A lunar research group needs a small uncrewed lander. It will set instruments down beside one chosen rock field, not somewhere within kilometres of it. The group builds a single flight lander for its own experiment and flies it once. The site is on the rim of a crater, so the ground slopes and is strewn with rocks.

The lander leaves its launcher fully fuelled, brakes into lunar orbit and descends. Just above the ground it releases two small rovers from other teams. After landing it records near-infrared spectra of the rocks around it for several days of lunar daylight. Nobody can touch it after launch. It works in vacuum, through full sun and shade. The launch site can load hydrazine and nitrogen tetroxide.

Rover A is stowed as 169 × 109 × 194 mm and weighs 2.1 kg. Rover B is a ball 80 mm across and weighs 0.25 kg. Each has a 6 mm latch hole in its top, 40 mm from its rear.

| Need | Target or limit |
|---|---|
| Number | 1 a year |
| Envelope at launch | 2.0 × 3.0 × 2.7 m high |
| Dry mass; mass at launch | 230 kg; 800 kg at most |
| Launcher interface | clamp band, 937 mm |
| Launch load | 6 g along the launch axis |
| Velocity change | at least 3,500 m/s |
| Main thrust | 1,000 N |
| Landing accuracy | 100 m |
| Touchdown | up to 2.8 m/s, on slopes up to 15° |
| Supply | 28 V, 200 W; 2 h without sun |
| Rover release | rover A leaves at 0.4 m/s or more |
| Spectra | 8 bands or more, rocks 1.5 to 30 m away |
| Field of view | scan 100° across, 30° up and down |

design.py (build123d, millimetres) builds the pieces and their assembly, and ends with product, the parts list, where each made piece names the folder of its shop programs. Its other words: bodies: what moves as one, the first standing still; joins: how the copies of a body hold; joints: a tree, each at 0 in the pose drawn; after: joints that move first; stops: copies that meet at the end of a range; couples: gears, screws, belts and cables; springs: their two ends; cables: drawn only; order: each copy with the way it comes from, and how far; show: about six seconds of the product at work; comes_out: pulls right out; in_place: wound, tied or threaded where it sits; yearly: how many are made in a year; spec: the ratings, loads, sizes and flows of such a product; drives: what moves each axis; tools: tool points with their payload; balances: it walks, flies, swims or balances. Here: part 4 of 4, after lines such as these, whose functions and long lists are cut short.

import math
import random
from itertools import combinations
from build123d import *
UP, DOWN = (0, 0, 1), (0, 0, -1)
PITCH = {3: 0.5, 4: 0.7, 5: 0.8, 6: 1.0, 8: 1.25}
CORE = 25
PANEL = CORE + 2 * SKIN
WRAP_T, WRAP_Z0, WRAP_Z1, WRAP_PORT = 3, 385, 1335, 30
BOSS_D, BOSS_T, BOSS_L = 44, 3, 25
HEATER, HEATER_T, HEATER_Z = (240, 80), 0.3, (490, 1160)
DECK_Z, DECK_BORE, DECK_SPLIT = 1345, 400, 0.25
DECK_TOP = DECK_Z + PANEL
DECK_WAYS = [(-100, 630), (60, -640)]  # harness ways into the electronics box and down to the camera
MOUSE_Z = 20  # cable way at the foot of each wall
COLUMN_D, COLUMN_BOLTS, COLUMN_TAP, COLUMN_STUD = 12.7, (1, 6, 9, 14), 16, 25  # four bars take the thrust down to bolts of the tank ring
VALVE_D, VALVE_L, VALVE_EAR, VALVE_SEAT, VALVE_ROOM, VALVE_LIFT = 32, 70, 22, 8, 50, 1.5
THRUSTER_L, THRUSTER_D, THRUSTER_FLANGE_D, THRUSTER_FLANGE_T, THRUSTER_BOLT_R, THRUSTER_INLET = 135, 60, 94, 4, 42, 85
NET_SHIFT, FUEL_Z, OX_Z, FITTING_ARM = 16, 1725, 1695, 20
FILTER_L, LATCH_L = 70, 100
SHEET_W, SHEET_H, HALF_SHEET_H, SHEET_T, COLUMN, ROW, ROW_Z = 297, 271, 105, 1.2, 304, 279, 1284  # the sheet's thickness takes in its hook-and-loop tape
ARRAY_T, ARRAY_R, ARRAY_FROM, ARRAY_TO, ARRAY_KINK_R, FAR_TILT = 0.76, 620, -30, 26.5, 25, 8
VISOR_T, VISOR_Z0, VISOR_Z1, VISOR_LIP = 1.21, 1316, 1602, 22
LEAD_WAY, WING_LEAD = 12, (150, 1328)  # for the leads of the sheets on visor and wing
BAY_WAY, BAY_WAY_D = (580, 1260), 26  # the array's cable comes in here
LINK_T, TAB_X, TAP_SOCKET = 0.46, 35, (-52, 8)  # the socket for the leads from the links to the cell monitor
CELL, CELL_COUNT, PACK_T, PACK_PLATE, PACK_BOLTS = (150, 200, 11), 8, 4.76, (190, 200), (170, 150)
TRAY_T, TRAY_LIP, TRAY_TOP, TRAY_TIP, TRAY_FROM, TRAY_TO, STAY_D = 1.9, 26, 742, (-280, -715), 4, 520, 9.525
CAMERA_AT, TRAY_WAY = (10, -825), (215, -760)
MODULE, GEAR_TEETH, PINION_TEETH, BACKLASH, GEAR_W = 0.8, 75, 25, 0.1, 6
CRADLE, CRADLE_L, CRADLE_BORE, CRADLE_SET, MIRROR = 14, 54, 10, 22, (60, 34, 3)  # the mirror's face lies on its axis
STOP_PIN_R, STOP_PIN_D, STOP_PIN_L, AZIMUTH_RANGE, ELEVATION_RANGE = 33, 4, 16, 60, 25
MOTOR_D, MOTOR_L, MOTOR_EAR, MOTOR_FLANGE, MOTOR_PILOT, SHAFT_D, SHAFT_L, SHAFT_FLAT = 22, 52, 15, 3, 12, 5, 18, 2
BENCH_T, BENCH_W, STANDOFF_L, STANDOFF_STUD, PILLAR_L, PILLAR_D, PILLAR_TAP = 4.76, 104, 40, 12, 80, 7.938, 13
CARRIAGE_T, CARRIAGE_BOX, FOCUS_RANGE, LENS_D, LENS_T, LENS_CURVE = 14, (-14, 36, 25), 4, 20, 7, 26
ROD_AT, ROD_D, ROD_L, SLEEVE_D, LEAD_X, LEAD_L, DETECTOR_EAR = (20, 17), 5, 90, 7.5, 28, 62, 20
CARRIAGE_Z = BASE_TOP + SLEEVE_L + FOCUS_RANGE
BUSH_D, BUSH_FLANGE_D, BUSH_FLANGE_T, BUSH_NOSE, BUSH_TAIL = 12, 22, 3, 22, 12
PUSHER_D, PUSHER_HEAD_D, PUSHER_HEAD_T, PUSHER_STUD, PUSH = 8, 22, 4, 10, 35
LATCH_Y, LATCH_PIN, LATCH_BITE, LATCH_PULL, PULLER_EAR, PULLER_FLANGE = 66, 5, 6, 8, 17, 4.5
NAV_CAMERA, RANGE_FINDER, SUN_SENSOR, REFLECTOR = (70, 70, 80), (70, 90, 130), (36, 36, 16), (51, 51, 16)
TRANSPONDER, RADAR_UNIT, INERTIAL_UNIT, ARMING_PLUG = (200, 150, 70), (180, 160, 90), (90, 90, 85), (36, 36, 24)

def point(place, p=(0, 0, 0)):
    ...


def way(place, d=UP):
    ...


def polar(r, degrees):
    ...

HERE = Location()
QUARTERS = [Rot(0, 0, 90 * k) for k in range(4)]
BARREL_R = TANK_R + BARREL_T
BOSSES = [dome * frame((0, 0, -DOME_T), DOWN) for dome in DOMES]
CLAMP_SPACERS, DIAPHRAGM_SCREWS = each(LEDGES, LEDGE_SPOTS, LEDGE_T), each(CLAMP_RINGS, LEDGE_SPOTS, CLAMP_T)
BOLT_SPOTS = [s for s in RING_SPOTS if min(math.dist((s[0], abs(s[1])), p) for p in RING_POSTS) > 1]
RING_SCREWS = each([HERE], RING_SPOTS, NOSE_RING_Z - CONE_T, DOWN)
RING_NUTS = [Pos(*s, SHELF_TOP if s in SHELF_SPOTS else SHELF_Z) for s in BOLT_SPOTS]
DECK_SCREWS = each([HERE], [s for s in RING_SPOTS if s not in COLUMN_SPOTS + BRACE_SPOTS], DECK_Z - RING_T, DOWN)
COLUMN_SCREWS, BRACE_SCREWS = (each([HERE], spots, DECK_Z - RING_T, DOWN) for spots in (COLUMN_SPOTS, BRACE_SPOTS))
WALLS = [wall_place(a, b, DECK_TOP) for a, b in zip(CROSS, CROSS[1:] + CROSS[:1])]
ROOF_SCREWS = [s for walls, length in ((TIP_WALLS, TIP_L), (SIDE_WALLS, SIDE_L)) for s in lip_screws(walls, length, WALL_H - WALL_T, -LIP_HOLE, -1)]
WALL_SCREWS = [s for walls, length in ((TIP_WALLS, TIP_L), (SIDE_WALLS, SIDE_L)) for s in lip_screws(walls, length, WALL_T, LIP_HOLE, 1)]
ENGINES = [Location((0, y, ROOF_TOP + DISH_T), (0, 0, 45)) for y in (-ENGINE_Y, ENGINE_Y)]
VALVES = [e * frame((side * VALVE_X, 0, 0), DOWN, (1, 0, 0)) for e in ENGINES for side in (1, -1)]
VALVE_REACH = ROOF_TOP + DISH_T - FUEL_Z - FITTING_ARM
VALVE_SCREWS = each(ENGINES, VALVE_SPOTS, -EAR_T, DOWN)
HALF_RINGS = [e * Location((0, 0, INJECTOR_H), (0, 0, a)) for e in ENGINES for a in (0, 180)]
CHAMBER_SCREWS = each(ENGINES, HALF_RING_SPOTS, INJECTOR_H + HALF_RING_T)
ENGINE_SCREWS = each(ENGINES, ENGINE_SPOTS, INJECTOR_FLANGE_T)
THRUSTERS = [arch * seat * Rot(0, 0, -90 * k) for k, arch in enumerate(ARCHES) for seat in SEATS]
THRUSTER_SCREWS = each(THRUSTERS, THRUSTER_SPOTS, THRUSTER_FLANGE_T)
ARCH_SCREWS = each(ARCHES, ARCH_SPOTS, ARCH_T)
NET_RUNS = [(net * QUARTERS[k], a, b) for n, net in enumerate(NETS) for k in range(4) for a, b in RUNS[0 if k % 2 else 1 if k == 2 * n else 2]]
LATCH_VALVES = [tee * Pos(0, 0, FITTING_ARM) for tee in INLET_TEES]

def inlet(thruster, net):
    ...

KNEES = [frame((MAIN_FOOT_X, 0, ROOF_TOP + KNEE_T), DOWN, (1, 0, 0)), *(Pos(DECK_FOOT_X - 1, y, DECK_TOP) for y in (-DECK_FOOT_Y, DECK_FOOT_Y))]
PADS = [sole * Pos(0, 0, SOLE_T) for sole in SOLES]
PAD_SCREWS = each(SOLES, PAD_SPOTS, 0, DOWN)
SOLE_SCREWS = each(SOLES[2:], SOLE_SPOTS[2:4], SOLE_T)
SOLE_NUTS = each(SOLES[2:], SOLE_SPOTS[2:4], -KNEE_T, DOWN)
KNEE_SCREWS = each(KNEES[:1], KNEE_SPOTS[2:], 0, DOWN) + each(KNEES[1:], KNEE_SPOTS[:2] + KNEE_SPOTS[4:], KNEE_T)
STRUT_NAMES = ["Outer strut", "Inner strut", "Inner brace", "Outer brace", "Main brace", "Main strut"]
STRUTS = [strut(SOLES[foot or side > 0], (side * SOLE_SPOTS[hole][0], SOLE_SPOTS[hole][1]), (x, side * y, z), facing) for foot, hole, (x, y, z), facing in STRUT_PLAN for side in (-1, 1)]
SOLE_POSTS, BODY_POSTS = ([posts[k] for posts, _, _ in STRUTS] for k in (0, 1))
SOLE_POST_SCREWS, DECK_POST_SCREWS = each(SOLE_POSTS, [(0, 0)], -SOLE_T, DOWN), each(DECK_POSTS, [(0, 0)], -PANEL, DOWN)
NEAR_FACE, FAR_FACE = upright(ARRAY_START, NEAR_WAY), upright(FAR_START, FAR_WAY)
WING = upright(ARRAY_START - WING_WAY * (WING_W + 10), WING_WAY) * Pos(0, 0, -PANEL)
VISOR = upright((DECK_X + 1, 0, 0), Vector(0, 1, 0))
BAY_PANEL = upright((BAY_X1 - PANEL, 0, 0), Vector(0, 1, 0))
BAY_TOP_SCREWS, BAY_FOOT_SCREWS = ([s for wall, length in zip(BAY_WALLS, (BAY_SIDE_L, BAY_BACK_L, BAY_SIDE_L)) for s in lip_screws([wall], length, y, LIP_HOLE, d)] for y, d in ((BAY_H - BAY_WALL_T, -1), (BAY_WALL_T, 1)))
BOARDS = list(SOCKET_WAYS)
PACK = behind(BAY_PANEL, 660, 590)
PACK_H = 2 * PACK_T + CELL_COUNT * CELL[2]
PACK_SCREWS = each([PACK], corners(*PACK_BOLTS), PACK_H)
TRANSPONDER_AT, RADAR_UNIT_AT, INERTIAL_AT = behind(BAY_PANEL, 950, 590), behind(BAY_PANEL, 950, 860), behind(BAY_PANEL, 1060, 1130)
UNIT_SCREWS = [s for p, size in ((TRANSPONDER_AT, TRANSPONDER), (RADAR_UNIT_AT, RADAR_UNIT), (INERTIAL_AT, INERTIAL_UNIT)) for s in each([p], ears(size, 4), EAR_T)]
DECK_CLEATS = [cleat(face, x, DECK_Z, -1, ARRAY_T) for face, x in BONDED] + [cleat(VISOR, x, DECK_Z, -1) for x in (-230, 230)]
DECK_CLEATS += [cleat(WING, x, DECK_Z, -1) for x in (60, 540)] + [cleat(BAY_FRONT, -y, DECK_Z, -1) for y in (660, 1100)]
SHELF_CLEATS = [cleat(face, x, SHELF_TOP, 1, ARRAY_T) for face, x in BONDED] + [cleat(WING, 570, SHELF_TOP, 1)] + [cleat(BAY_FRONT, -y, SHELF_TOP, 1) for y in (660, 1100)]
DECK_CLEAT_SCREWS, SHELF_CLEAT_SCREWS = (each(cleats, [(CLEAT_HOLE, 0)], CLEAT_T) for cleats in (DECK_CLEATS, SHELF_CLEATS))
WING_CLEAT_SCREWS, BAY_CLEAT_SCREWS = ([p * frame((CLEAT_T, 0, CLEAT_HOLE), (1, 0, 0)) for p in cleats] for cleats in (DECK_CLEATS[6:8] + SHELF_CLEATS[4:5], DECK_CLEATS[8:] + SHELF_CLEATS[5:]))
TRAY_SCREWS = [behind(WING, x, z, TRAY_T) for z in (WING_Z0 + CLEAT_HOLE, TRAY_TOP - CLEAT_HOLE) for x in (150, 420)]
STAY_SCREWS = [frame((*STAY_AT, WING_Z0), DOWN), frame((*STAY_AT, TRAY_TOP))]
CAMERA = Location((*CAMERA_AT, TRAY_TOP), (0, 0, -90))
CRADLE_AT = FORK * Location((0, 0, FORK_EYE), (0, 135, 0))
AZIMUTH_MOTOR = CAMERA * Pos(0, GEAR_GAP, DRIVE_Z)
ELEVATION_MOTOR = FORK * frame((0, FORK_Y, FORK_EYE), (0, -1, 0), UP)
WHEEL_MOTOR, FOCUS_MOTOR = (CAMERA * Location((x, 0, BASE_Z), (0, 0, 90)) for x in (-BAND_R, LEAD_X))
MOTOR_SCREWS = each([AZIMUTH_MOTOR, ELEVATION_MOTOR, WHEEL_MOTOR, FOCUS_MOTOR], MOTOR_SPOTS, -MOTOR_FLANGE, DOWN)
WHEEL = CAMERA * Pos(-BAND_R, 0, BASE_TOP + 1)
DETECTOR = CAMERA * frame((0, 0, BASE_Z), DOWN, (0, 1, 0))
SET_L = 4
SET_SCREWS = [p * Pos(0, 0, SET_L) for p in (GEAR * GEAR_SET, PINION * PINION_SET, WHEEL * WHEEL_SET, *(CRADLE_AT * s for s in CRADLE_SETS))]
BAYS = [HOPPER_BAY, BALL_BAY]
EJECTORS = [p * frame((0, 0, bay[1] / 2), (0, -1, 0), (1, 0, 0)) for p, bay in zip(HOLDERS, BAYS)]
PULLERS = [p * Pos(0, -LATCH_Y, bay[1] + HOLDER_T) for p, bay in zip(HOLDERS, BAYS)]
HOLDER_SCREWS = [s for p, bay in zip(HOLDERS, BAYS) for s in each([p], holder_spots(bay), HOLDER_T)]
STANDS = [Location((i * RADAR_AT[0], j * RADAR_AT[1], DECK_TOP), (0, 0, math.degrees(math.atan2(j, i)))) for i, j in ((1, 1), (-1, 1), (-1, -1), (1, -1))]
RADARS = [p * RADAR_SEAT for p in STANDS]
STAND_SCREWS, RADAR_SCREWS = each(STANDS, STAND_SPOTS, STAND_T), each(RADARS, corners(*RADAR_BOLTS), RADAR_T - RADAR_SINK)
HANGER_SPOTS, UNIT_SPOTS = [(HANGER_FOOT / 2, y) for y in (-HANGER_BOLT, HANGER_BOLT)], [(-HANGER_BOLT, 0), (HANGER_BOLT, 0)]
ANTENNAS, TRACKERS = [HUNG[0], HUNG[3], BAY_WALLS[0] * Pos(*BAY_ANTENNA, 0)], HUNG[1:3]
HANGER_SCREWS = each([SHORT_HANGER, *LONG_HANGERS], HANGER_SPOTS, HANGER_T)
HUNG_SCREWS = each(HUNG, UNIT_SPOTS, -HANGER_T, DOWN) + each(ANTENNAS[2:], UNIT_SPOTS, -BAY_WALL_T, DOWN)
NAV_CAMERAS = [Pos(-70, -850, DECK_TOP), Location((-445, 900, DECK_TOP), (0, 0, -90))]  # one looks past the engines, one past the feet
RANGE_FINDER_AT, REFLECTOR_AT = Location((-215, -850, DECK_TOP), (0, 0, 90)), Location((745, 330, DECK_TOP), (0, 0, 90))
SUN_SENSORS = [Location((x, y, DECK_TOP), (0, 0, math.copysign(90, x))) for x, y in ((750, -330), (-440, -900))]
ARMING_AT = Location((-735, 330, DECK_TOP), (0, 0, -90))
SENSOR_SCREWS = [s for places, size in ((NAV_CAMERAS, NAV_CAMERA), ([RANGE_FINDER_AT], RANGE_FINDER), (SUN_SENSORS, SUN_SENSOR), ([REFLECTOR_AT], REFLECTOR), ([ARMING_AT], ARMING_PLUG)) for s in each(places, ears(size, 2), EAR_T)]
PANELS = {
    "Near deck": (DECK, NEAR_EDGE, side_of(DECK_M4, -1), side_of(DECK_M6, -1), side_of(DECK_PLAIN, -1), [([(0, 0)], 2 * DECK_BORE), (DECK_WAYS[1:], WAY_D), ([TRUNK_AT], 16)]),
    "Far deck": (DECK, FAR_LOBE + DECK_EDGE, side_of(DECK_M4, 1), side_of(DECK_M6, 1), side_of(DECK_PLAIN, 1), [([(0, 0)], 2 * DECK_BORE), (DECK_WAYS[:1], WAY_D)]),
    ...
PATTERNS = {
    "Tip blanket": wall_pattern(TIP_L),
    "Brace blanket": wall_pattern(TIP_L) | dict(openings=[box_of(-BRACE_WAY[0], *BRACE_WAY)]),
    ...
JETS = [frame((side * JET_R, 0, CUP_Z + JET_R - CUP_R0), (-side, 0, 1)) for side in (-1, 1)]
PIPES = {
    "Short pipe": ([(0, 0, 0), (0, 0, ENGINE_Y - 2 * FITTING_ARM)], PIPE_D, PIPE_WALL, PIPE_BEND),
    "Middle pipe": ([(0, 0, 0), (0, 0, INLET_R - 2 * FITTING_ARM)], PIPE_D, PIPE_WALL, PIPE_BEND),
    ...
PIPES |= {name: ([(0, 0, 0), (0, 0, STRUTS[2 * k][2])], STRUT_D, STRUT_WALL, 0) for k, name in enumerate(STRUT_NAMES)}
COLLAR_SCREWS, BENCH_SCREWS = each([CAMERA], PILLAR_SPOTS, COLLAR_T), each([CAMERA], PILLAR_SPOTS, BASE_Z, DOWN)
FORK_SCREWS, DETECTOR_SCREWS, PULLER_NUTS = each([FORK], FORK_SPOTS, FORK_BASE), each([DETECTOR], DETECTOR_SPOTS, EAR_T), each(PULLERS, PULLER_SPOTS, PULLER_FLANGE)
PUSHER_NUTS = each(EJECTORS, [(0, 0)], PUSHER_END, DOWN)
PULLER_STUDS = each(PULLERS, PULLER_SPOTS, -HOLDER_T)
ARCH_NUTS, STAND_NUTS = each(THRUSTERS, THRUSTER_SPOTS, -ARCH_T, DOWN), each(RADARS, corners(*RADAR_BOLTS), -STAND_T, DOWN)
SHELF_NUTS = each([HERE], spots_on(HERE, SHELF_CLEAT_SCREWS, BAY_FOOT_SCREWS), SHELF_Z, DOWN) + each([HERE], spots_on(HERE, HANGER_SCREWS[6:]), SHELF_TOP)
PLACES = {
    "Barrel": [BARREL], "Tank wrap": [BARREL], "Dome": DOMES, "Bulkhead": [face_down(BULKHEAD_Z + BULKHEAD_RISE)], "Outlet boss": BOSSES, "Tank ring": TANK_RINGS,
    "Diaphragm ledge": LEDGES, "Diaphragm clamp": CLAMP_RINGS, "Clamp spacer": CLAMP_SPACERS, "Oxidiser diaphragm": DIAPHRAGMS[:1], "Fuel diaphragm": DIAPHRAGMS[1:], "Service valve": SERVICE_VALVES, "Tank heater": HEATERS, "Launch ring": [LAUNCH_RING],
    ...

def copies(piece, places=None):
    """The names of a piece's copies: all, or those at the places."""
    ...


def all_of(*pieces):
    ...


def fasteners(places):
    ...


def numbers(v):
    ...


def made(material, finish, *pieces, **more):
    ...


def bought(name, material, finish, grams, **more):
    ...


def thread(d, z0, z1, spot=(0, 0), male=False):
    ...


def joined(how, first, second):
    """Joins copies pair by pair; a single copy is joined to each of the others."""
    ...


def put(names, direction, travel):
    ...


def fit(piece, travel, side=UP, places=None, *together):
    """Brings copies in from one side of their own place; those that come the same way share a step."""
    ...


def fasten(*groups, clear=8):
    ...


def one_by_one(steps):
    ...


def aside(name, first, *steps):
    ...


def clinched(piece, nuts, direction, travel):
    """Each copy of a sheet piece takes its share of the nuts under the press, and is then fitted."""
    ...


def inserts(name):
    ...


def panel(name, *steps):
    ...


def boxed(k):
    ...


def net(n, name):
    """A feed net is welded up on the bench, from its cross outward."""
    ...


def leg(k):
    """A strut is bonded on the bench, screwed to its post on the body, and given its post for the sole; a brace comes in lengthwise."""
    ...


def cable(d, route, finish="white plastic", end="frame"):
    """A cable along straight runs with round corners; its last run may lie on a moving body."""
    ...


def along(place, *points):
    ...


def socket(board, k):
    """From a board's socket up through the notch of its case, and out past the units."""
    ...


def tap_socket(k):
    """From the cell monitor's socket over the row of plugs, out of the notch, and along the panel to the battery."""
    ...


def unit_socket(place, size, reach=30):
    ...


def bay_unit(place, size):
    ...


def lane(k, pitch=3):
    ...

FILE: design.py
def round_dome(k, degrees):
    """Up from the electronics box through the deck, and round the foot of the dome."""
    at, z, start = Vector(DECK_WAYS[0]) + lane(k), DECK_TOP + 46 + 4.5 * (k % 9), 99
    steps = max(round(abs(degrees - start) / 20), 1)
    return [at + Vector(0, 0, DECK_Z - 45), at + Vector(0, 0, z)] + [(*polar(396 + 4.5 * (k // 9), start + (degrees - start) * n / steps), z) for n in range(1, steps + 1)]


def mouse_hole(wall, k):
    at = lane(k, 2.6)
    return along(WALLS[wall], (at.X, MOUSE_Z + at.Y, -50), (at.X, MOUSE_Z + at.Y, 42))


def down_way(k, z):
    at = Vector(DECK_WAYS[1]) + lane(k, 6)
    return [at + Vector(0, 0, DECK_TOP + 50), at + Vector(0, 0, z)]


def bay_way(k):
    at = lane(k, 4.6) + Vector(BAY_WAY)
    return along(BAY_PANEL, (at.X, at.Y, -75), (at.X, at.Y, PANEL + 60))


def to_thruster(k):
    arm, side = QUARTERS[k // 3], k % 3 - 1
    inward, valve = way(arm, (-1, 0, 0)), inlet(THRUSTERS[k], int(k < 6))
    tip = point(valve, (0, 0, THRUSTER_INLET - 58)) + inward * 8
    under = tip - way(valve) * 34
    return (90 * (k // 3) + 14 * (side or -1), [point(arm, (500, 110 * (side or -0.8), 1752)), under + inward * 45, under, tip])


def to_main_valve(k):
    valve, side = VALVES[k], 1 - 2 * (k % 2)
    degrees = (-60, 240, 60, 120)[k]
    return (degrees, [(*polar(405, degrees + 8 * side), 1620), *along(valve, (side * 80, 0, 50), (side * VALVE_D / 2, 0, 50))])


def to_radar(k):
    return ((25, 155, 205, -25)[k], mouse_hole((1, 5, 7, 11)[k], 0) + along(STANDS[k], (-185, 0, MOUSE_Z), (-128, 0, MOUSE_Z), (-100, 0, 62), (-50, 0, 75)) + along(RADARS[k], (0, 0, -50), (0, 0, -14)))


def to_hung(place):
    return along(place, (0, 0, -55), (0, 0, -12))


def to_motor(place, reach=28):
    return along(place, (0, 0, -MOTOR_L - reach), (0, 0, -MOTOR_L - MOTOR_FLANGE))


POWER, COMPUTER, DRIVER, SCIENCE = range(4)
LID_WAY = [[Vector(TRAY_WAY[0] + x, TRAY_WAY[1], z) for z in (TRAY_TOP + 90, TRAY_TOP - 60)] for x in (2, -2.8)]
OUTBOARD = [
    *[(3, socket(DRIVER, 1 + k // 3), *to_thruster(k)) for k in range(len(THRUSTERS))],
    *[(3, socket(DRIVER, 5), *to_main_valve(k)) for k in range(len(VALVES))],
    *[(3, socket(DRIVER, 6), degrees, along(valve, (95, 60, 130), (95, 0, LATCH_L / 2), (60, 0, LATCH_L / 2))) for valve, degrees in zip(LATCH_VALVES, (-12, 177))],
    *[(3, socket(DRIVER, 7), 262, mouse_hole(9, k + 1) + [(-5, -880, DECK_TOP + 110), *along(p, (0, 0, 70), (0, 0, 36))]) for k, p in enumerate(PULLERS)],
    (3, socket(COMPUTER, 4), 262, mouse_hole(9, 0)[:1] + [(0, -782, DECK_TOP + MOUSE_Z)] + unit_socket(NAV_CAMERAS[0], NAV_CAMERA, 23)),
    (3, socket(COMPUTER, 4), 115, mouse_hole(4, 0) + [(-315, 780, DECK_TOP + 40)] + unit_socket(NAV_CAMERAS[1], NAV_CAMERA)),
    (3, socket(COMPUTER, 6), 245, mouse_hole(8, 0) + unit_socket(RANGE_FINDER_AT, RANGE_FINDER, 40)),
    (3, socket(COMPUTER, 7), -25, mouse_hole(11, 1) + unit_socket(SUN_SENSORS[0], SUN_SENSOR)),
    (3, socket(COMPUTER, 7), 245, mouse_hole(8, 1) + [(-322, -780, DECK_TOP + 14)] + unit_socket(SUN_SENSORS[1], SUN_SENSOR)),
    (3, socket(POWER, 2), 155, mouse_hole(5, 1) + unit_socket(ARMING_AT, ARMING_PLUG)),
    *[(4, bay_unit(RADAR_UNIT_AT, RADAR_UNIT)[::-1], *to_radar(k)) for k in range(len(RADARS))],
    (4, socket(COMPUTER, 5), -75, down_way(1, 1180) + to_hung(TRACKERS[0])),
    (4, bay_unit(TRANSPONDER_AT, TRANSPONDER)[::-1] + [(-90, 800, 1000)], -75, down_way(2, 1270) + to_hung(ANTENNAS[0])),
    (3, socket(POWER, 1), -75, down_way(3, WING_LEAD[1] - 14) + along(WING, (*WING_LEAD, -70), (*WING_LEAD, PANEL))),
    *[(2.5, socket(POWER, 1), 0, along(VISOR, (y, DECK_TOP + MOUSE_Z, -110), (y, DECK_TOP + MOUSE_Z, VISOR_T))) for y in (-4.4, 4.4)],
    (5, socket(POWER, 6), -75, down_way(0, 1100) + LID_WAY[0] + socket(SCIENCE, 0)[::-1]),
]
FASTENERS = {name: int(name.split("x")[1]) for name in PLACES if name.startswith("Screw")} | {"Pad screw": 16, "Set screw": 10, "Nut": 10, "Small nut": 4}
NET_COUNT, RUN_PIECES = len(NET_RUNS) // 2, ["Short pipe", "Middle pipe", "Long pipe", "Feed tee", "Cluster tee"]
ARM_ENDS = [(FITTING_ARM, 0, 0), (-FITTING_ARM, 0, 0), (0, FITTING_ARM, 0), (0, -FITTING_ARM, 0), (0, 0, FITTING_ARM)]
MOUTHS = {name: [path[0], path[-1]] for name, (path, *_) in PIPES.items() if name not in STRUT_NAMES} | dict.fromkeys(["Feed cross", "Feed tee", "Cluster tee"], ARM_ENDS)
MOUTHS |= {"Latch valve": [(0, 0, 0), (0, 0, LATCH_L)], "Filter": [(0, 0, 0), (0, 0, FILTER_L)], "Outlet boss": [(0, 0, BOSS_L)], "Main valve body": [(0, 0, VALVE_REACH)], "Thruster": [inlet(HERE, n).position for n in (0, 1)]}
PORTS = [(name, tuple(point(place, p))) for piece, ends in MOUTHS.items() for name, place in zip(copies(piece), PLACES[piece]) for p in ends]
ORBITAL_WELDS = [[a, b, "weld"] for (a, p), (b, q) in combinations(PORTS, 2) if math.dist(p, q) < 0.01]

TITANIUM, SHEET_ALLOY, BAR_ALLOY, STRONG_ALLOY = "titanium grade 2", "aluminium 5052-H32", "aluminium 6061-T6", "aluminium 7075-T6"
GOLD, SILVER, BLACK = "gold", "aluminium", "black anodised aluminium"
STEPPER = "geared stepper motor 22 mm, 28 V 0.25 A, planetary 64:1, 0.3 N m, with encoder"
LINEAR_STEPPER = "geared stepper motor 22 mm, 28 V 0.25 A, planetary 4:1, with encoder and M5 lead screw"
MAIN_VALVE, PIN_PULLER = "propellant solenoid valve 28 V 1 A, 25 bar, spring closed", "pin puller, solenoid actuator 28 V 2 A, 8 mm stroke, 110 N"
SHEET_NAME = "thin-film triple-junction solar sheet {} x {}, {} W"
ROVERS, VALVE_NAMES = ["hopper", "ball"], [f"{engine} {liquid} valve" for engine in ("near", "far") for liquid in ("fuel", "oxidiser")]
SHEET_BACKS = ["Wing skin-2"] * 4 + ["Array backing-1"] * 11 + ["Visor-1"] * 2
THRUST, FEED_BAR, CRUSH, MAIN_CRUSH = 500, 18, 1500, 5000
ALONG, ACROSS, SIDEWAYS = (0, -1, 0), (1, 0, 0), (0, 1, 0)

product = {
    "name": "Lunar lander",
    "yearly": 1,
    "pieces": {
        **made(TITANIUM, "titanium", "Barrel", "Dome", "Bulkhead", "Outlet boss", "Tank ring", "Diaphragm ledge", "Diaphragm clamp", "Injector", "Chamber clamp", "Engine shield", *[name for name in PIPES if name not in STRUT_NAMES]),
        **made("fabric", "black fabric", "Tank wrap"),
        **made("rubber FKM", "white rubber", "Oxidiser diaphragm"),
        **made("rubber EPDM", "black rubber", "Fuel diaphragm"),
        **made(SHEET_ALLOY, GOLD, "Launch ring", "Near deck skin", "Far deck skin", "Wing skin", "Radiator panel skin", "Tip wall", "Side wall", "Bay outer wall", "Bay back wall", "Bay inner wall", "Foot bracket",
               "Short hanger", "Long hanger", "Nose shelf", "Visor", "Box floor", "Box lid", "Hopper holder", "Ball holder"),
        **made(SHEET_ALLOY, SILVER, "Thruster panel skin", "Thruster arch", "Radar stand", "Array backing", "Cleat"),
        **made(SHEET_ALLOY, BLACK, "Case lid", "Battery plate", "Drive plate", "Detector plate"),
        **made("foam", "#c9a227 plastic", *[f"{name} core" for name in PANELS]),
        **made(BAR_ALLOY, SILVER, "Insert M4", "Plain insert", "Thrust column", "Box stay", "Bench pillar", "Stop sleeve"),
        **made(BAR_ALLOY, SILVER, "Insert M6", threads=[thread(6, 0, CORE)]),
        **made(STRONG_ALLOY, GOLD, "Strut post", "Strut end"),
        **made(BAR_ALLOY, GOLD, "Sole", *STRUT_NAMES),
        **made(BAR_ALLOY, BLACK, "Case", "Bearing housing", "Turret", "Mirror fork", "Mirror cradle", "Filter wheel"),
        **made("stainless steel 303", "stainless steel", "Azimuth pinion", "Stub axle", "Pusher"),
        **made("phosphor bronze", "bronze", "Azimuth gear", "Lens carriage", "Ejector bush"),
        **made("stainless steel 304", "stainless steel", "Ejector spring"),
        **made("copper", "copper", "Cell link"),
        **made("phenolic laminate", "#7a4a22 plastic", "Cable bush"),
        **made("PA12", "light grey plastic", "Crush pad", "Main crush pad"),
        **made("PET", "#6f7278 plastic", "Wing radiator", "Bay radiator"),
        **made("FR4", "green plastic", *BOARDS),
        **made("fabric", GOLD, "Radar skirt", *[name for name in PATTERNS if name.endswith("blanket")]),
        **made("fabric", SILVER, "Heat shield", "Radome"),
        "Service valve": bought("fill and drain valve, weld-in, with sealing cap", TITANIUM, "titanium", 25),
        "Thrust chamber": bought("silicon nitride thrust chamber with nozzle, 500 N", "ceramic", "#4a4446 paint", 2300),
        "Chamber seal": bought("metal C-ring seal 54 x 2", "stainless steel 316", "stainless steel", 3),
        "Main valve body": bought(MAIN_VALVE, TITANIUM, "titanium", 330),
        "Main valve poppet": bought(MAIN_VALVE, "stainless steel 430", "stainless steel", 25),
        "Valve seal": {"bought": "ORING 8x1.5"},
        "Thruster": bought("bipropellant thruster 22 N with two solenoid valves 28 V 0.5 A", TITANIUM, "stainless steel", 650),
        "Feed cross": bought("butt-weld cross 3/8 inch", TITANIUM, "titanium", 14),
        "Feed tee": bought("butt-weld tee 3/8 inch", TITANIUM, "titanium", 12),
        "Cluster tee": bought("butt-weld manifold 3/8 to three 1/4 inch", TITANIUM, "titanium", 11),
        "Latch valve": bought("latching isolation valve 28 V 1 A with pressure sensor", TITANIUM, "titanium", 450),
        "Filter": bought("propellant filter 15 micron", TITANIUM, "titanium", 110),
        "Solar sheet": bought(SHEET_NAME.format(SHEET_W, SHEET_H, 21), "PET", "#2f1c2b plastic", 42),
        "Curved solar sheet": bought(SHEET_NAME.format(SHEET_W, SHEET_H, 21), "PET", "#2f1c2b plastic", 42),
        "Half solar sheet": bought(SHEET_NAME.format(SHEET_W, HALF_SHEET_H, 8), "PET", "#2f1c2b plastic", 17),
        "Battery cell": bought("lithium-ion cell in stainless laminate 3.7 V 23 Ah, with thermistor", "stainless steel 304", "stainless steel", 700),
        "Transponder": bought("S-band transponder 28 V 25 W", BAR_ALLOY, BLACK, 2600),
        "Radar unit": bought("landing radar electronics 28 V 30 W", BAR_ALLOY, BLACK, 3000),
        "Inertial unit": bought("fibre-optic inertial unit 28 V 12 W", BAR_ALLOY, BLACK, 800),
        "Descent camera": bought("navigation camera 28 V 3 W", BAR_ALLOY, GOLD, 600),
        "Braking camera": bought("navigation camera 28 V 3 W, side view", BAR_ALLOY, GOLD, 600),
        "Range finder": bought("laser range finder 28 V 8 W", BAR_ALLOY, GOLD, 900),
        "Sun sensor": bought("coarse sun sensor", BAR_ALLOY, SILVER, 40),
        "Arming plug": bought("arming plug in its socket", BAR_ALLOY, GOLD, 60),
        "Tank heater": bought("polyimide foil heater 28 V 20 W with thermistor and thermostat", "PET", "#b5651d plastic", 12),
        "Reflector": bought("laser retroreflector array, eight corner cubes", BAR_ALLOY, GOLD, 20),
        "Cone antenna": bought("S-band conical spiral antenna", BAR_ALLOY, SILVER, 300, threads=[thread(4, 0, 10, s) for s in UNIT_SPOTS]),
        "Star tracker": bought("star tracker with baffle 28 V 5 W", BAR_ALLOY, "dark grey paint", 1400, threads=[thread(4, 0, 10, s) for s in UNIT_SPOTS]),
        "Radar antenna": bought("landing radar patch antenna", BAR_ALLOY, SILVER, 700),
        "Scan mirror": bought("gold-coated plane mirror 60 x 34 x 3", "glass", "chrome", 15),
        "Lens": bought("plano-convex lens 20 mm, f 52, near infrared", "glass", "clear", 5),
        "Band filter": bought("band-pass filter 12.5 x 2", "glass", "#7a2a3a plastic", 0.6),
        "Detector": bought("InGaAs image sensor head 5 V 2 W", BAR_ALLOY, BLACK, 90),
        "Motor case": bought(STEPPER, "stainless steel 304", "stainless steel", 105),
        "Motor shaft": bought(STEPPER, "stainless steel 304", "stainless steel", 6),
        "Focus motor case": bought(LINEAR_STEPPER, "stainless steel 304", "stainless steel", 95),
        "Lead screw": bought(LINEAR_STEPPER, "stainless steel 304", "stainless steel", 13, threads=[thread(5, 4, LEAD_L, male=True)]),
        "Standoff": bought("male-female hexagon standoff M4 x 40 + 12", "stainless steel 303", "stainless steel", 13, threads=[thread(4, -STANDOFF_STUD, 0, male=True), thread(4, STANDOFF_L - STANDOFF_STUD, STANDOFF_L)]),
        "Pin puller case": bought(PIN_PULLER, TITANIUM, "titanium", 60),
        "Pin puller pin": bought(PIN_PULLER, "stainless steel 304", "stainless steel", 12),
        "Hopper rover": bought("LEV-1 hopping rover", BAR_ALLOY, GOLD, 2100, prop=True),
        "Ball rover": bought("LEV-2 ball rover", BAR_ALLOY, SILVER, 250, prop=True),
        "Guide rod": {"bought": f"ISO2338 {ROD_D}x{ROD_L}"},
        "Stop pin": {"bought": f"ISO2338 {STOP_PIN_D}x{STOP_PIN_L}"},
        **dict.fromkeys(["Azimuth bearing inner", "Azimuth bearing outer"], {"bought": "BEARING 6805"}),
        **dict.fromkeys(["Elevation bearing inner", "Elevation bearing outer"], {"bought": "BEARING 685"}),
        **{name: {"bought": f"ISO4762 {name.split()[1]}"} for name in FASTENERS if name.startswith("Screw")},
        "Clamp spacer": bought("aluminium round spacer M3 x 3, plain, outside 6", BAR_ALLOY, SILVER, 0.16),
        "Column stud": {"bought": f"ROD M6x{COLUMN_STUD}"},
        "Pad screw": {"bought": "TAPPING 3.9x16"},
        "Set screw": {"bought": f"ISO4026 M3x{SET_L}"},
        "Nut": {"bought": "ISO4032 M6"},
        "Small nut": {"bought": "ISO4032 M3"},
        "Clinch nut": {"bought": "CLINCH M4"},
        "Clinch stud": {"bought": "STUD M3x10"},
        "Grommet": bought("rubber grommet for a 16 mm hole, 16 x 12, 1.5 mm panel", "rubber", "black rubber", 1.4, flexible=True),
    },
    "bodies": {
        "frame": ["Barrel-1"],
        "turret": ["Turret-1", "Azimuth gear-1", "Set screw-1", "Mirror fork-1", "Motor case-2", "Elevation bearing outer-1", *copies("Azimuth bearing inner"), *fasteners(FORK_SCREWS + MOTOR_SCREWS[2:4])],
        "pinion": ["Azimuth pinion-1", "Set screw-2", "Motor shaft-1"],
        "mirror": ["Mirror cradle-1", "Scan mirror-1", "Set screw-4", "Set screw-5", "Stub axle-1", "Elevation bearing inner-1", "Motor shaft-2"],
        "wheel": ["Filter wheel-1", "Set screw-3", "Motor shaft-3", *copies("Band filter")],
        "carriage": ["Lens carriage-1", "Lens-1"],
        "lead screw": ["Lead screw-1"],
        **{name: [f"Main valve poppet-{k}"] for k, name in enumerate(VALVE_NAMES, 1)},
        **{f"{name} latch": [f"Pin puller pin-{k}"] for k, name in enumerate(ROVERS, 1)},
        **{f"{name} pusher": [f"Pusher-{k}", *fasteners([PUSHER_NUTS[k - 1]])] for k, name in enumerate(ROVERS, 1)},
        **{name: [f"{name.title()} rover-1"] for name in ROVERS},
    },
    "joins": [
        # Tank and feed: electron-beam and orbital welds
        *joined("weld", all_of("Dome", "Bulkhead", "Tank ring", "Diaphragm ledge", "Service valve"), ["Barrel-1"]), *joined("weld", copies("Outlet boss"), copies("Dome")), *ORBITAL_WELDS,
        *joined("weld", copies("Cell link"), copies("Battery cell")), *joined("weld", copies("Cell link"), copies("Battery cell")[1:]),
        # Epoxy: wrap, panels, potted inserts, struts and cleats; silicone: cells, heaters, films and optics
        ["Tank wrap-1", "Barrel-1", "glue"], *[join for name in PANELS for join in joined("glue", copies(f"{name} skin") + inserts(name), [f"{name} core-1"])],
        *joined("glue", copies("Strut end")[::2], all_of(*STRUT_NAMES)), *joined("glue", copies("Strut end")[1::2], all_of(*STRUT_NAMES)),
        *joined("glue", copies("Cleat", DECK_CLEATS[:4] + SHELF_CLEATS[:4]), ["Array backing-1"]), *joined("glue", copies("Cleat", DECK_CLEATS[4:6]), ["Visor-1"]),
        *joined("glue", copies("Battery cell"), ["Battery plate-1", *copies("Battery cell")]), *joined("glue", copies("Tank heater"), ["Tank wrap-1"]),
        ["Wing radiator-1", "Wing skin-2", "glue"], ["Bay radiator-1", "Radiator panel skin-2", "glue"],
        ["Cable bush-1", "Box lid-1", "glue"], ["Scan mirror-1", "Mirror cradle-1", "glue"], ["Lens-1", "Lens carriage-1", "glue"], *joined("glue", copies("Band filter"), ["Filter wheel-1"]),
        *joined("glue", copies("Stop sleeve"), copies("Guide rod") * 2), *joined("glue", copies("Ejector bush"), all_of("Hopper holder", "Ball holder")),
        # Solar sheets lie on hook-and-loop tape, and blankets are taped and laced along the hem; both come off again
        *joined("glue", copies("Solar sheet"), SHEET_BACKS), *joined("glue", copies("Curved solar sheet"), ["Array backing-1"]), *joined("glue", copies("Half solar sheet"), ["Wing skin-2", "Array backing-1"]),
        *joined("glue", all_of("Tip blanket", "Brace blanket"), [f"Tip wall-{k}" for k in (1, 2, 4, 3)]), *joined("glue", copies("Tank blanket"), ["Tank wrap-1"]),
        *joined("glue", all_of("Side blanket", "Foot blanket", "Radome", "Radar skirt"), all_of("Side wall", "Sole", "Radar antenna", "Radar antenna")),
        *[[f"{name}-1", to, "glue"] for name, to in (("Heat shield", "Thruster panel skin-2"), ("Near top blanket", "Near deck skin-2"), ("Far top blanket", "Far deck skin-2"), ("Near under blanket", "Near deck skin-1"), ("Shelf blanket", "Nose shelf-1"),
                                                     ("Far under blanket", "Far deck skin-1"), ("Wing blanket", "Wing skin-1"), ("Array blanket", "Array backing-1"), ("Arc blanket", "Array backing-1"),
                                                     ("Bay outer blanket", "Bay outer wall-1"), ("Bay back blanket", "Bay back wall-1"), ("Bay inner blanket", "Bay inner wall-1"),
                                                     ("Box outer blanket", "Box lid-1"), ("Box inner blanket", "Box lid-1"), ("Box floor blanket", "Box floor-1"))],
        # Bearings, pins and clinched fasteners
        *joined("press", copies("Clinch nut"), [name for name in copies("Thruster arch") for _ in range(12)] + [name for name in copies("Radar stand") for _ in range(4)] + ["Nose shelf-1"] * len(SHELF_NUTS)),
        *joined("press", copies("Clinch stud"), ["Hopper holder-1"] * 2 + ["Ball holder-1"] * 2),
        *joined("press", copies("Azimuth bearing outer"), ["Bearing housing-1"]), *joined("press", copies("Azimuth bearing inner"), ["Turret-1"]), ["Elevation bearing outer-1", "Mirror fork-1", "press"], ["Elevation bearing inner-1", "Stub axle-1", "press"],
        ["Stop pin-1", "Bearing housing-1", "press"], *joined("press", copies("Guide rod"), ["Detector plate-1"]),
    ],
    "joints": [
        {"name": "azimuth", "type": "hinge", "on": "frame", "moves": "turret", "at": numbers(CAMERA.position), "axis": UP, "range": [-AZIMUTH_RANGE, AZIMUTH_RANGE]},
        {"name": "pinion", "type": "hinge", "on": "frame", "moves": "pinion", "at": numbers(AZIMUTH_MOTOR.position), "axis": UP},
        {"name": "elevation", "type": "hinge", "on": "turret", "moves": "mirror", "at": numbers(CRADLE_AT.position), "axis": numbers(way(ELEVATION_MOTOR)), "range": [-ELEVATION_RANGE, ELEVATION_RANGE]},
        {"name": "filter wheel", "type": "hinge", "on": "frame", "moves": "wheel", "at": numbers(WHEEL.position), "axis": UP},
        {"name": "focus", "type": "slide", "on": "frame", "moves": "carriage", "at": numbers(point(CAMERA, (*ROD_AT, CARRIAGE_Z))), "axis": UP, "range": [-FOCUS_RANGE, FOCUS_RANGE]},
        {"name": "lead screw", "type": "hinge", "on": "frame", "moves": "lead screw", "at": numbers(FOCUS_MOTOR.position), "axis": UP},
        *[{"name": name, "type": "slide", "on": "frame", "moves": name, "at": numbers(point(valve, (0, 0, VALVE_SEAT))), "axis": DOWN, "range": [0, VALVE_LIFT]} for name, valve in zip(VALVE_NAMES, VALVES)],
        *[{"name": f"{name} latch", "type": "slide", "on": "frame", "moves": f"{name} latch", "at": numbers(p.position), "axis": UP, "range": [0, LATCH_PULL]} for name, p in zip(ROVERS, PULLERS)],
        *[{"name": name, "type": "slide", "on": "frame", "moves": name, "at": numbers(p.position), "axis": ALONG, "range": [0, bay[2]], "comes_out": True, "after": {f"{name} latch": LATCH_PULL}} for name, p, bay in zip(ROVERS, EJECTORS, BAYS)],
        *[{"name": f"{name} pusher", "type": "slide", "on": "frame", "moves": f"{name} pusher", "at": numbers(p.position), "axis": ALONG, "range": [0, PUSH], "after": {f"{name} latch": LATCH_PULL, name: PUSH}} for name, p in zip(ROVERS, EJECTORS)],
    ],
    "stops": [
        *[{"joint": "focus", "at": side * FOCUS_RANGE, "between": ["Lens carriage-1", f"Stop sleeve-{2 + side}"]} for side in (-1, 1)],
        *[{"joint": f"{name} pusher", "at": PUSH, "between": [*fasteners([nut]), f"Ejector bush-{k}"]} for k, (name, nut) in enumerate(zip(ROVERS, PUSHER_NUTS), 1)],
    ],
    "couples": [
        {"follows": "pinion", "drive": "azimuth", "ratio": -GEAR_TEETH / PINION_TEETH, "between": ["Azimuth pinion-1", "Azimuth gear-1"]},
        {"follows": "lead screw", "drive": "focus", "ratio": -360 / PITCH[5], "between": ["Lead screw-1", "Lens carriage-1"]},
    ],
    "springs": [{"copy": f"Ejector spring-{k}", "from": ["frame", numbers(point(p, (0, 0, BUSH_FLANGE_T)))], "to": [f"{name} pusher", numbers(point(p, (0, 0, BUSH_NOSE)))]} for k, (name, p) in enumerate(zip(ROVERS, EJECTORS), 1)],
    "drives": [
        {"joint": "azimuth", "by": ["Motor case-1", "Motor shaft-1"], "rated": 0.8, "peak": 1.2, "speed": 10},
        {"joint": "elevation", "by": ["Motor case-2", "Motor shaft-2"], "rated": 0.3, "peak": 0.45, "speed": 10},
        {"joint": "filter wheel", "by": ["Motor case-3", "Motor shaft-3"], "rated": 0.3, "peak": 0.45, "speed": 36},
        {"joint": "focus", "by": ["Focus motor case-1", "Lead screw-1"], "rated": 30, "peak": 45, "speed": 2},
        *[{"joint": name, "by": [f"Main valve body-{k}", f"Main valve poppet-{k}"], "rated": 60, "peak": 90, "speed": 150} for k, name in enumerate(VALVE_NAMES, 1)],
        *[{"joint": f"{name} latch", "by": [f"Pin puller case-{k}", f"Pin puller pin-{k}"], "rated": 110, "peak": 110, "speed": 100} for k, name in enumerate(ROVERS, 1)],
    ],
    "tools": [{"on": "Scan mirror-1", "at": numbers(point(CRADLE_AT, (MIRROR[0] / 2, 0, 0))), "payload_kg": 0}],  # its edge, as its middle stays still
    "balances": True,
    # Array 36 V 15 A and battery 29.6 V 23 Ah (fuse 15 A) meet on the power board's 28 V bus, 12 A. Its cell monitor cuts off the battery when a cell runs low, and has the controller shunt the array when one is full.
    # Bus, fused and switched, each line with its RS-485 pair: computer 2 A (and its sensors), valve board 8 A, camera board 2 A, radio and radar 3 A, heaters 2 A. Each board makes its own 5 V, 0.5 A.
    # Valve board: a switch for each of 12 thrusters (1 A), 4 main valves (1 A), 2 latch valves (1 A) and 2 pin pullers (2 A), each on its own lead.
    # Camera board: a bridge for each of 4 steppers (0.25 A), whose encoders come back in the same lead, and the image sensor's port.
    # Computer board: a port each for transponder, radar, inertial unit, navigation cameras, star trackers, range finder and sun sensors.
    "cables": [
        *[cable(d, start + round_dome(k, degrees) + rest) for k, (d, start, degrees, rest) in enumerate(OUTBOARD)],
        *[cable(4, socket(POWER, 0) + along(PACK, (-TAB_X, 190 - 30 * k, 130), (-TAB_X, 190 - 30 * k, z), (-TAB_X, CELL[1] / 2 + 18, z)), finish)
          for k, (z, finish) in enumerate(((PACK_T + CELL[2] / 2, "red plastic"), (PACK_H - PACK_T - CELL[2] / 2, "black plastic")))],
        *[cable(1.2, tap_socket(k) + along(link, (0, 70, CELL[2] / 2), (0, 20, CELL[2] / 2))) for k, link in enumerate(PLACES["Cell link"][::-1])],
        cable(1.6, socket(POWER, 0) + along(PACK, (0, 175, 130), (0, 175, PACK_H / 2), (0, CELL[1] / 2, PACK_H / 2))),  # the cells' thermistor
        cable(7, socket(POWER, 1) + bay_way(0) + along(FAR_FACE, (120, 1200, -70), (120, 1200, -ARRAY_T))),
        *[cable(2, socket(POWER, 3) + bay_way(3 + k) + [(150, 470, 1332), (20 * k, 440, 1332), (20 * k, 402, 1332), (20 * k, 402, z + HEATER[1] + 30), (20 * k, BARREL_R + WRAP_T + 1, z + HEATER[1])]) for k, z in enumerate(HEATER_Z)],
        cable(5, socket(POWER, 4) + socket(COMPUTER, 0)[::-1]), cable(6, socket(POWER, 5) + socket(DRIVER, 0)[::-1]),
        *[cable(4, socket(board, k) + bay_unit(place, size)) for board, k, place, size in ((POWER, 7, TRANSPONDER_AT, TRANSPONDER), (POWER, 7, RADAR_UNIT_AT, RADAR_UNIT), (COMPUTER, 1, TRANSPONDER_AT, TRANSPONDER), (COMPUTER, 2, RADAR_UNIT_AT, RADAR_UNIT), (COMPUTER, 3, INERTIAL_AT, INERTIAL_UNIT))],
        cable(4, socket(COMPUTER, 5) + bay_way(1) + to_hung(TRACKERS[1])),
        cable(4, bay_unit(TRANSPONDER_AT, TRANSPONDER)[::-1] + [(-100, 1000, 1000)] + to_hung(ANTENNAS[2])),
        cable(4, bay_unit(TRANSPONDER_AT, TRANSPONDER)[::-1] + [(-90, 760, 1000)] + bay_way(2) + [(*polar(533, 56), z) for z in (1000, 260)] + to_hung(ANTENNAS[1])),
        cable(3.5, socket(SCIENCE, 1) + along(AZIMUTH_MOTOR, (0, 60, -MOTOR_L - 18)) + to_motor(AZIMUTH_MOTOR, 18)), cable(3.5, socket(SCIENCE, 3) + to_motor(WHEEL_MOTOR)), cable(3.5, socket(SCIENCE, 4) + to_motor(FOCUS_MOTOR)),
        cable(3.5, socket(SCIENCE, 2) + LID_WAY[1][::-1] + along(CAMERA, (-40, 190, 150), (0, 150, 110)) + to_motor(ELEVATION_MOTOR), end="turret"),
        cable(4, socket(SCIENCE, 5) + along(DETECTOR, (0, 0, 110), (0, 0, 40))),
    ],
    "order": [
        # Tank
        {"put": ["Barrel-1"]}, *put(["Bulkhead-1"], UP, 850), *fit("Diaphragm ledge", 300), *put(["Tank ring-1"], DOWN, 40), *put(["Tank ring-2"], UP, 40), *fit("Service valve", 30),
        *fit("Oxidiser diaphragm", 120, DOWN), *fit("Fuel diaphragm", 220, DOWN), *fit("Clamp spacer", 220), *fit("Diaphragm clamp", 450), *fasten(DIAPHRAGM_SCREWS, clear=220), *[step for k, d in ((1, DOWN), (2, UP)) for step in aside(f"head {k}", f"Dome-{k}", put([f"Outlet boss-{k}"], d, 20)) + put([f"@head {k}"], d, 280)],
        {"put": ["Tank wrap-1"], "in_place": "wound"}, *fit("Tank heater", 40, ACROSS),
        # Launch ring, nose shelf and deck
        *put(["Launch ring-1"], DOWN, 320), *clinched("Nose shelf", SHELF_NUTS, (4, 1, 0), 400), *fit("Strut post", 30, UP, BODY_POSTS[4:8]), *fasten(RING_SCREWS),
        *[{"put": [name], "path": [[0, 0, 20], numbers(Vector(s).normalized() * 900)]} for name, s in zip(copies("Nut", RING_NUTS), BOLT_SPOTS)],  # in over the shelf, then down
        *panel("Near deck"), *put(["@Near deck"], UP, 320), *panel("Far deck"), *put(["@Far deck"], UP, 320), *one_by_one(fasten(DECK_SCREWS)),
        *fit("Strut post", 30, UP, BODY_POSTS[2:4] + BODY_POSTS[8:]), *one_by_one(fasten(DECK_POST_SCREWS[2:], BRACE_SCREWS)), *put(["Oxidiser trunk-1"], DOWN, 1550), *put(["Fuel trunk-1"], UP, 220),
        # Thruster module
        *panel("Thruster panel", fit("Tip wall", 40), fit("Side wall", 40), fasten(ROOF_SCREWS), fit("Grommet", 10), fit("Column stud", 20, DOWN), fit("Thrust column", 20, DOWN), fit("Engine shield", 40),
               *[aside(f"engine {k + 1}", f"Injector-{k + 1}", fit("Valve seal", 10, UP, PLACES["Valve seal"][2 * k:2 * k + 2]), *[fit("Main valve body", 20, UP, [v], "Main valve poppet") for v in VALVES[2 * k:2 * k + 2]], fasten(VALVE_SCREWS[4 * k:4 * k + 4]),
                       put([f"Chamber seal-{k + 1}"], UP, 20), put([f"Thrust chamber-{k + 1}"], UP, 20), fit("Chamber clamp", 60, SIDEWAYS, HALF_RINGS[2 * k:2 * k + 2]), one_by_one(fasten(CHAMBER_SCREWS[8 * k:8 * k + 8]))) + put([f"@engine {k + 1}"], UP, 150) for k in (0, 1)],
               one_by_one(fasten(ENGINE_SCREWS, clear=30)), clinched("Thruster arch", ARCH_NUTS, UP, 40), fasten(ARCH_SCREWS), fit("Thruster", 100), fasten(THRUSTER_SCREWS), net(0, "Fuel"), net(1, "Oxidiser")),
        *put(["@Thruster panel"], UP, 400), *fasten(WALL_SCREWS), *one_by_one(fasten(COLUMN_SCREWS)),

        # Electronics box
        *panel("Radiator panel", fit("Bay radiator", 10), boxed(0), boxed(1), boxed(2), put(["Battery plate-1"], way(PACK), 20), *[put([name], way(PACK), 20) for name in copies("Battery cell")], put(copies("Cell link"), UP, 30),
               put(["Battery plate-2"], way(PACK), 20), fasten(PACK_SCREWS), fit("Transponder", 30), fit("Radar unit", 30), fit("Inertial unit", 30), fasten(UNIT_SCREWS)),
        *put(["@Radiator panel"], SIDEWAYS, 700), *one_by_one(fit("Cleat", 30, UP, SHELF_CLEATS[:4]) + fit("Cleat", 30, ACROSS, DECK_CLEATS[:4] + DECK_CLEATS[6:] + SHELF_CLEATS[4:]) + fasten(DECK_CLEAT_SCREWS[:4] + DECK_CLEAT_SCREWS[6:], SHELF_CLEAT_SCREWS, BAY_CLEAT_SCREWS)),
        *put(["Bay inner wall-1"], (-1, 0, 0), 500), *fit("Bay back wall", 300),
        *aside("bay door", "Bay outer wall-1", fit("Cone antenna", 20, UP, ANTENNAS[2:]), fasten(HUNG_SCREWS[8:])), *put(["@bay door"], SIDEWAYS, 60), *one_by_one(fasten(BAY_TOP_SCREWS, BAY_FOOT_SCREWS)),
        # Sensors and antennas
        *fit("Short hanger", 30), *fit("Long hanger", 30), *fasten(HANGER_SCREWS), *fit("Cone antenna", 30, UP, ANTENNAS[:2]), *fit("Star tracker", 30), *fasten(HUNG_SCREWS[:8]),
        *clinched("Radar stand", STAND_NUTS, UP, 40), *fasten(STAND_SCREWS), *fit("Radar antenna", 30), *fasten(RADAR_SCREWS),
        *[step for name in ("Descent camera", "Braking camera", "Range finder", "Sun sensor", "Reflector", "Arming plug") for step in fit(name, 30)], *fasten(SENSOR_SCREWS),
        # Multi-band camera, on the lid of the instrument box
        *aside("camera", "Box lid-1", fit("Cable bush", 15, DOWN), fit("Bearing housing", 30), fit("Stop pin", 20), fit("Azimuth bearing outer", 20, UP, None, "Azimuth bearing inner"), fit("Turret", 50), fit("Azimuth gear", 20, DOWN), [{"put": ["Set screw-1"], "path": [[0, -30, 0], [0, 0, -40]]}],
               fit("Mirror fork", 20), fasten(FORK_SCREWS), fit("Elevation bearing outer", 20, UP, None, "Elevation bearing inner"), put(["Mirror cradle-1"], UP, 40), fit("Stub axle", 30, DOWN),
               put(["Motor case-2", "Motor shaft-2"], way(ELEVATION_MOTOR, DOWN), 30), fasten(MOTOR_SCREWS[2:4], SET_SCREWS[3:]), put(["Scan mirror-1"], ALONG, 50), fit("Standoff", 20, DOWN), fasten(COLLAR_SCREWS),
               aside("azimuth drive", "Drive plate-1", put(["Motor case-1", "Motor shaft-1"], DOWN, 30), fasten(MOTOR_SCREWS[:2]), put(["Azimuth pinion-1"], UP, 20), fasten(SET_SCREWS[1:2])), put(["@azimuth drive"], DOWN, 30), fit("Bench pillar", 20, DOWN),
               aside("optical bench", "Detector plate-1", fit("Guide rod", 20), fit("Detector", 20), put(["Motor case-3", "Motor shaft-3"], DOWN, 30), put(["Focus motor case-1", "Lead screw-1"], DOWN, 70), fasten(DETECTOR_SCREWS, MOTOR_SCREWS[4:]),
                     fit("Filter wheel", 30), fasten(SET_SCREWS[2:3]), fit("Band filter", 10), put(copies("Stop sleeve")[:2], UP, 90), fit("Lens carriage", 70), fit("Lens", 20), put(copies("Stop sleeve")[2:], UP, 40)),
               put(["@optical bench"], DOWN, 100), fasten(BENCH_SCREWS)),
        *panel("Wing", fit("Wing radiator", 10), boxed(3), put(["@camera"], way(WING, DOWN), 40), one_by_one(fasten(TRAY_SCREWS[2:])), put(["Box floor-1"], way(WING, DOWN), 40), one_by_one(fasten(TRAY_SCREWS[:2], clear=50)), put(["Box stay-1"], (-1, 0, 0), 60), fasten(STAY_SCREWS)),
        *put(["@Wing"], way(WING), 900), *one_by_one(fasten(WING_CLEAT_SCREWS)),
        # Feet
        *fit("Strut post", 30, UP, BODY_POSTS[:2]), *fasten(DECK_POST_SCREWS[:2]), *fit("Brace blanket", 30), *[step for k in range(len(STRUTS)) for step in leg(k)],
        *fit("Foot bracket", 60, DOWN, KNEES[:1]), *fit("Foot bracket", 60, UP, KNEES[1:]), *fasten(KNEE_SCREWS), *fit("Sole", 40), *fasten(SOLE_POST_SCREWS, SOLE_SCREWS), *one_by_one(fasten(SOLE_NUTS)),
        # Rover holders
        *[step for k, name in enumerate(ROVERS, 1) for step in aside(f"{name} release", f"{name.title()} holder-1", fit("Clinch stud", 15, DOWN, PULLER_STUDS[2 * k - 2:2 * k]), *[put([f"{piece}-{k}"], ALONG, BAYS[k - 1][2] + 60) for piece in ("Ejector bush", "Ejector spring", "Pusher")], fasten([PUSHER_NUTS[k - 1]])) + put([f"@{name} release"], UP, 40)],
        *fasten(HOLDER_SCREWS), *put(all_of("Hopper rover", "Ball rover"), ALONG, 250), *fit("Pin puller case", 20, UP, None, "Pin puller pin"), *fasten(PULLER_NUTS),
        # Pads, blankets and solar sheets
        *fit("Crush pad", 30), *fit("Main crush pad", 30), *one_by_one(fasten(PAD_SCREWS)), *fit("Radar skirt", 320), *[step for name in PATTERNS if name not in ("Brace blanket", "Array blanket", "Arc blanket") for step in fit(name, {"Foot blanket": 130, "Heat shield": 480}.get(name, 30))],
        *aside("array", "Array backing-1", fit("Array blanket", 30), fit("Arc blanket", 30)), *put(["@array"], ACROSS, 400), *fit("Cleat", 30, UP, DECK_CLEATS[4:6]), *fasten(DECK_CLEAT_SCREWS[4:6]), *fit("Visor", 40), *fit("Solar sheet", 20), *fit("Curved solar sheet", 40), *fit("Half solar sheet", 20),
    ],
    "show": [
        {"move": dict.fromkeys(VALVE_NAMES, VALVE_LIFT), "seconds": 0.5},
        {"move": {f"{name} latch": LATCH_PULL for name in ROVERS}, "seconds": 0.3},
        {"move": {joint: PUSH for name in ROVERS for joint in (name, f"{name} pusher")}, "seconds": 0.3},
        {"move": {name: bay[2] for name, bay in zip(ROVERS, BAYS)}, "seconds": 0.9},
        {"move": dict.fromkeys(VALVE_NAMES, 0), "seconds": 0.3},
        {"move": {"azimuth": -AZIMUTH_RANGE, "elevation": ELEVATION_RANGE, "focus": -FOCUS_RANGE}, "seconds": 1},
        {"move": {"azimuth": AZIMUTH_RANGE, "elevation": -ELEVATION_RANGE, "focus": FOCUS_RANGE, "filter wheel": 180}, "seconds": 1.8},
        {"move": {"azimuth": 0, "elevation": 0, "focus": 0, "filter wheel": 360}, "seconds": 1},
    ],
    "spec": {
        "size": [1700, 2700, 2400], "grams": 203000, "volts": 28, "watts": 200, "hot": dict.fromkeys(copies("Tank heater"), 40),  # the mass is dry
        "flows": [
            {"of": liquid, "bar": FEED_BAR, "in": numbers(point(boss)), "out": numbers(point(engine * jet, (0, 0, -1))), "open": {valve: VALVE_LIFT}, "shut": {valve: 0}, "bore": 2}
            for valve, (engine, liquid, boss, jet) in zip(VALVE_NAMES, [(engine, *side) for engine in ENGINES for side in zip(("hydrazine", "nitrogen tetroxide"), BOSSES[::-1], JETS[::-1])])
        ],
        "loads": [{"on": name, "newtons": THRUST, "way": DOWN, "at": numbers(engine.position)} for name, engine in zip(copies("Injector"), ENGINES)] + [{"in": "Barrel-1", "bar": FEED_BAR}]
        + [{"on": name, "newtons": MAIN_CRUSH if k == 2 else CRUSH, "way": numbers(Vector(1, 0, -(k == 2)).normalized()), "at": numbers(PADS[k].position)} for k, name in enumerate(copies("Sole"))],
    },
}
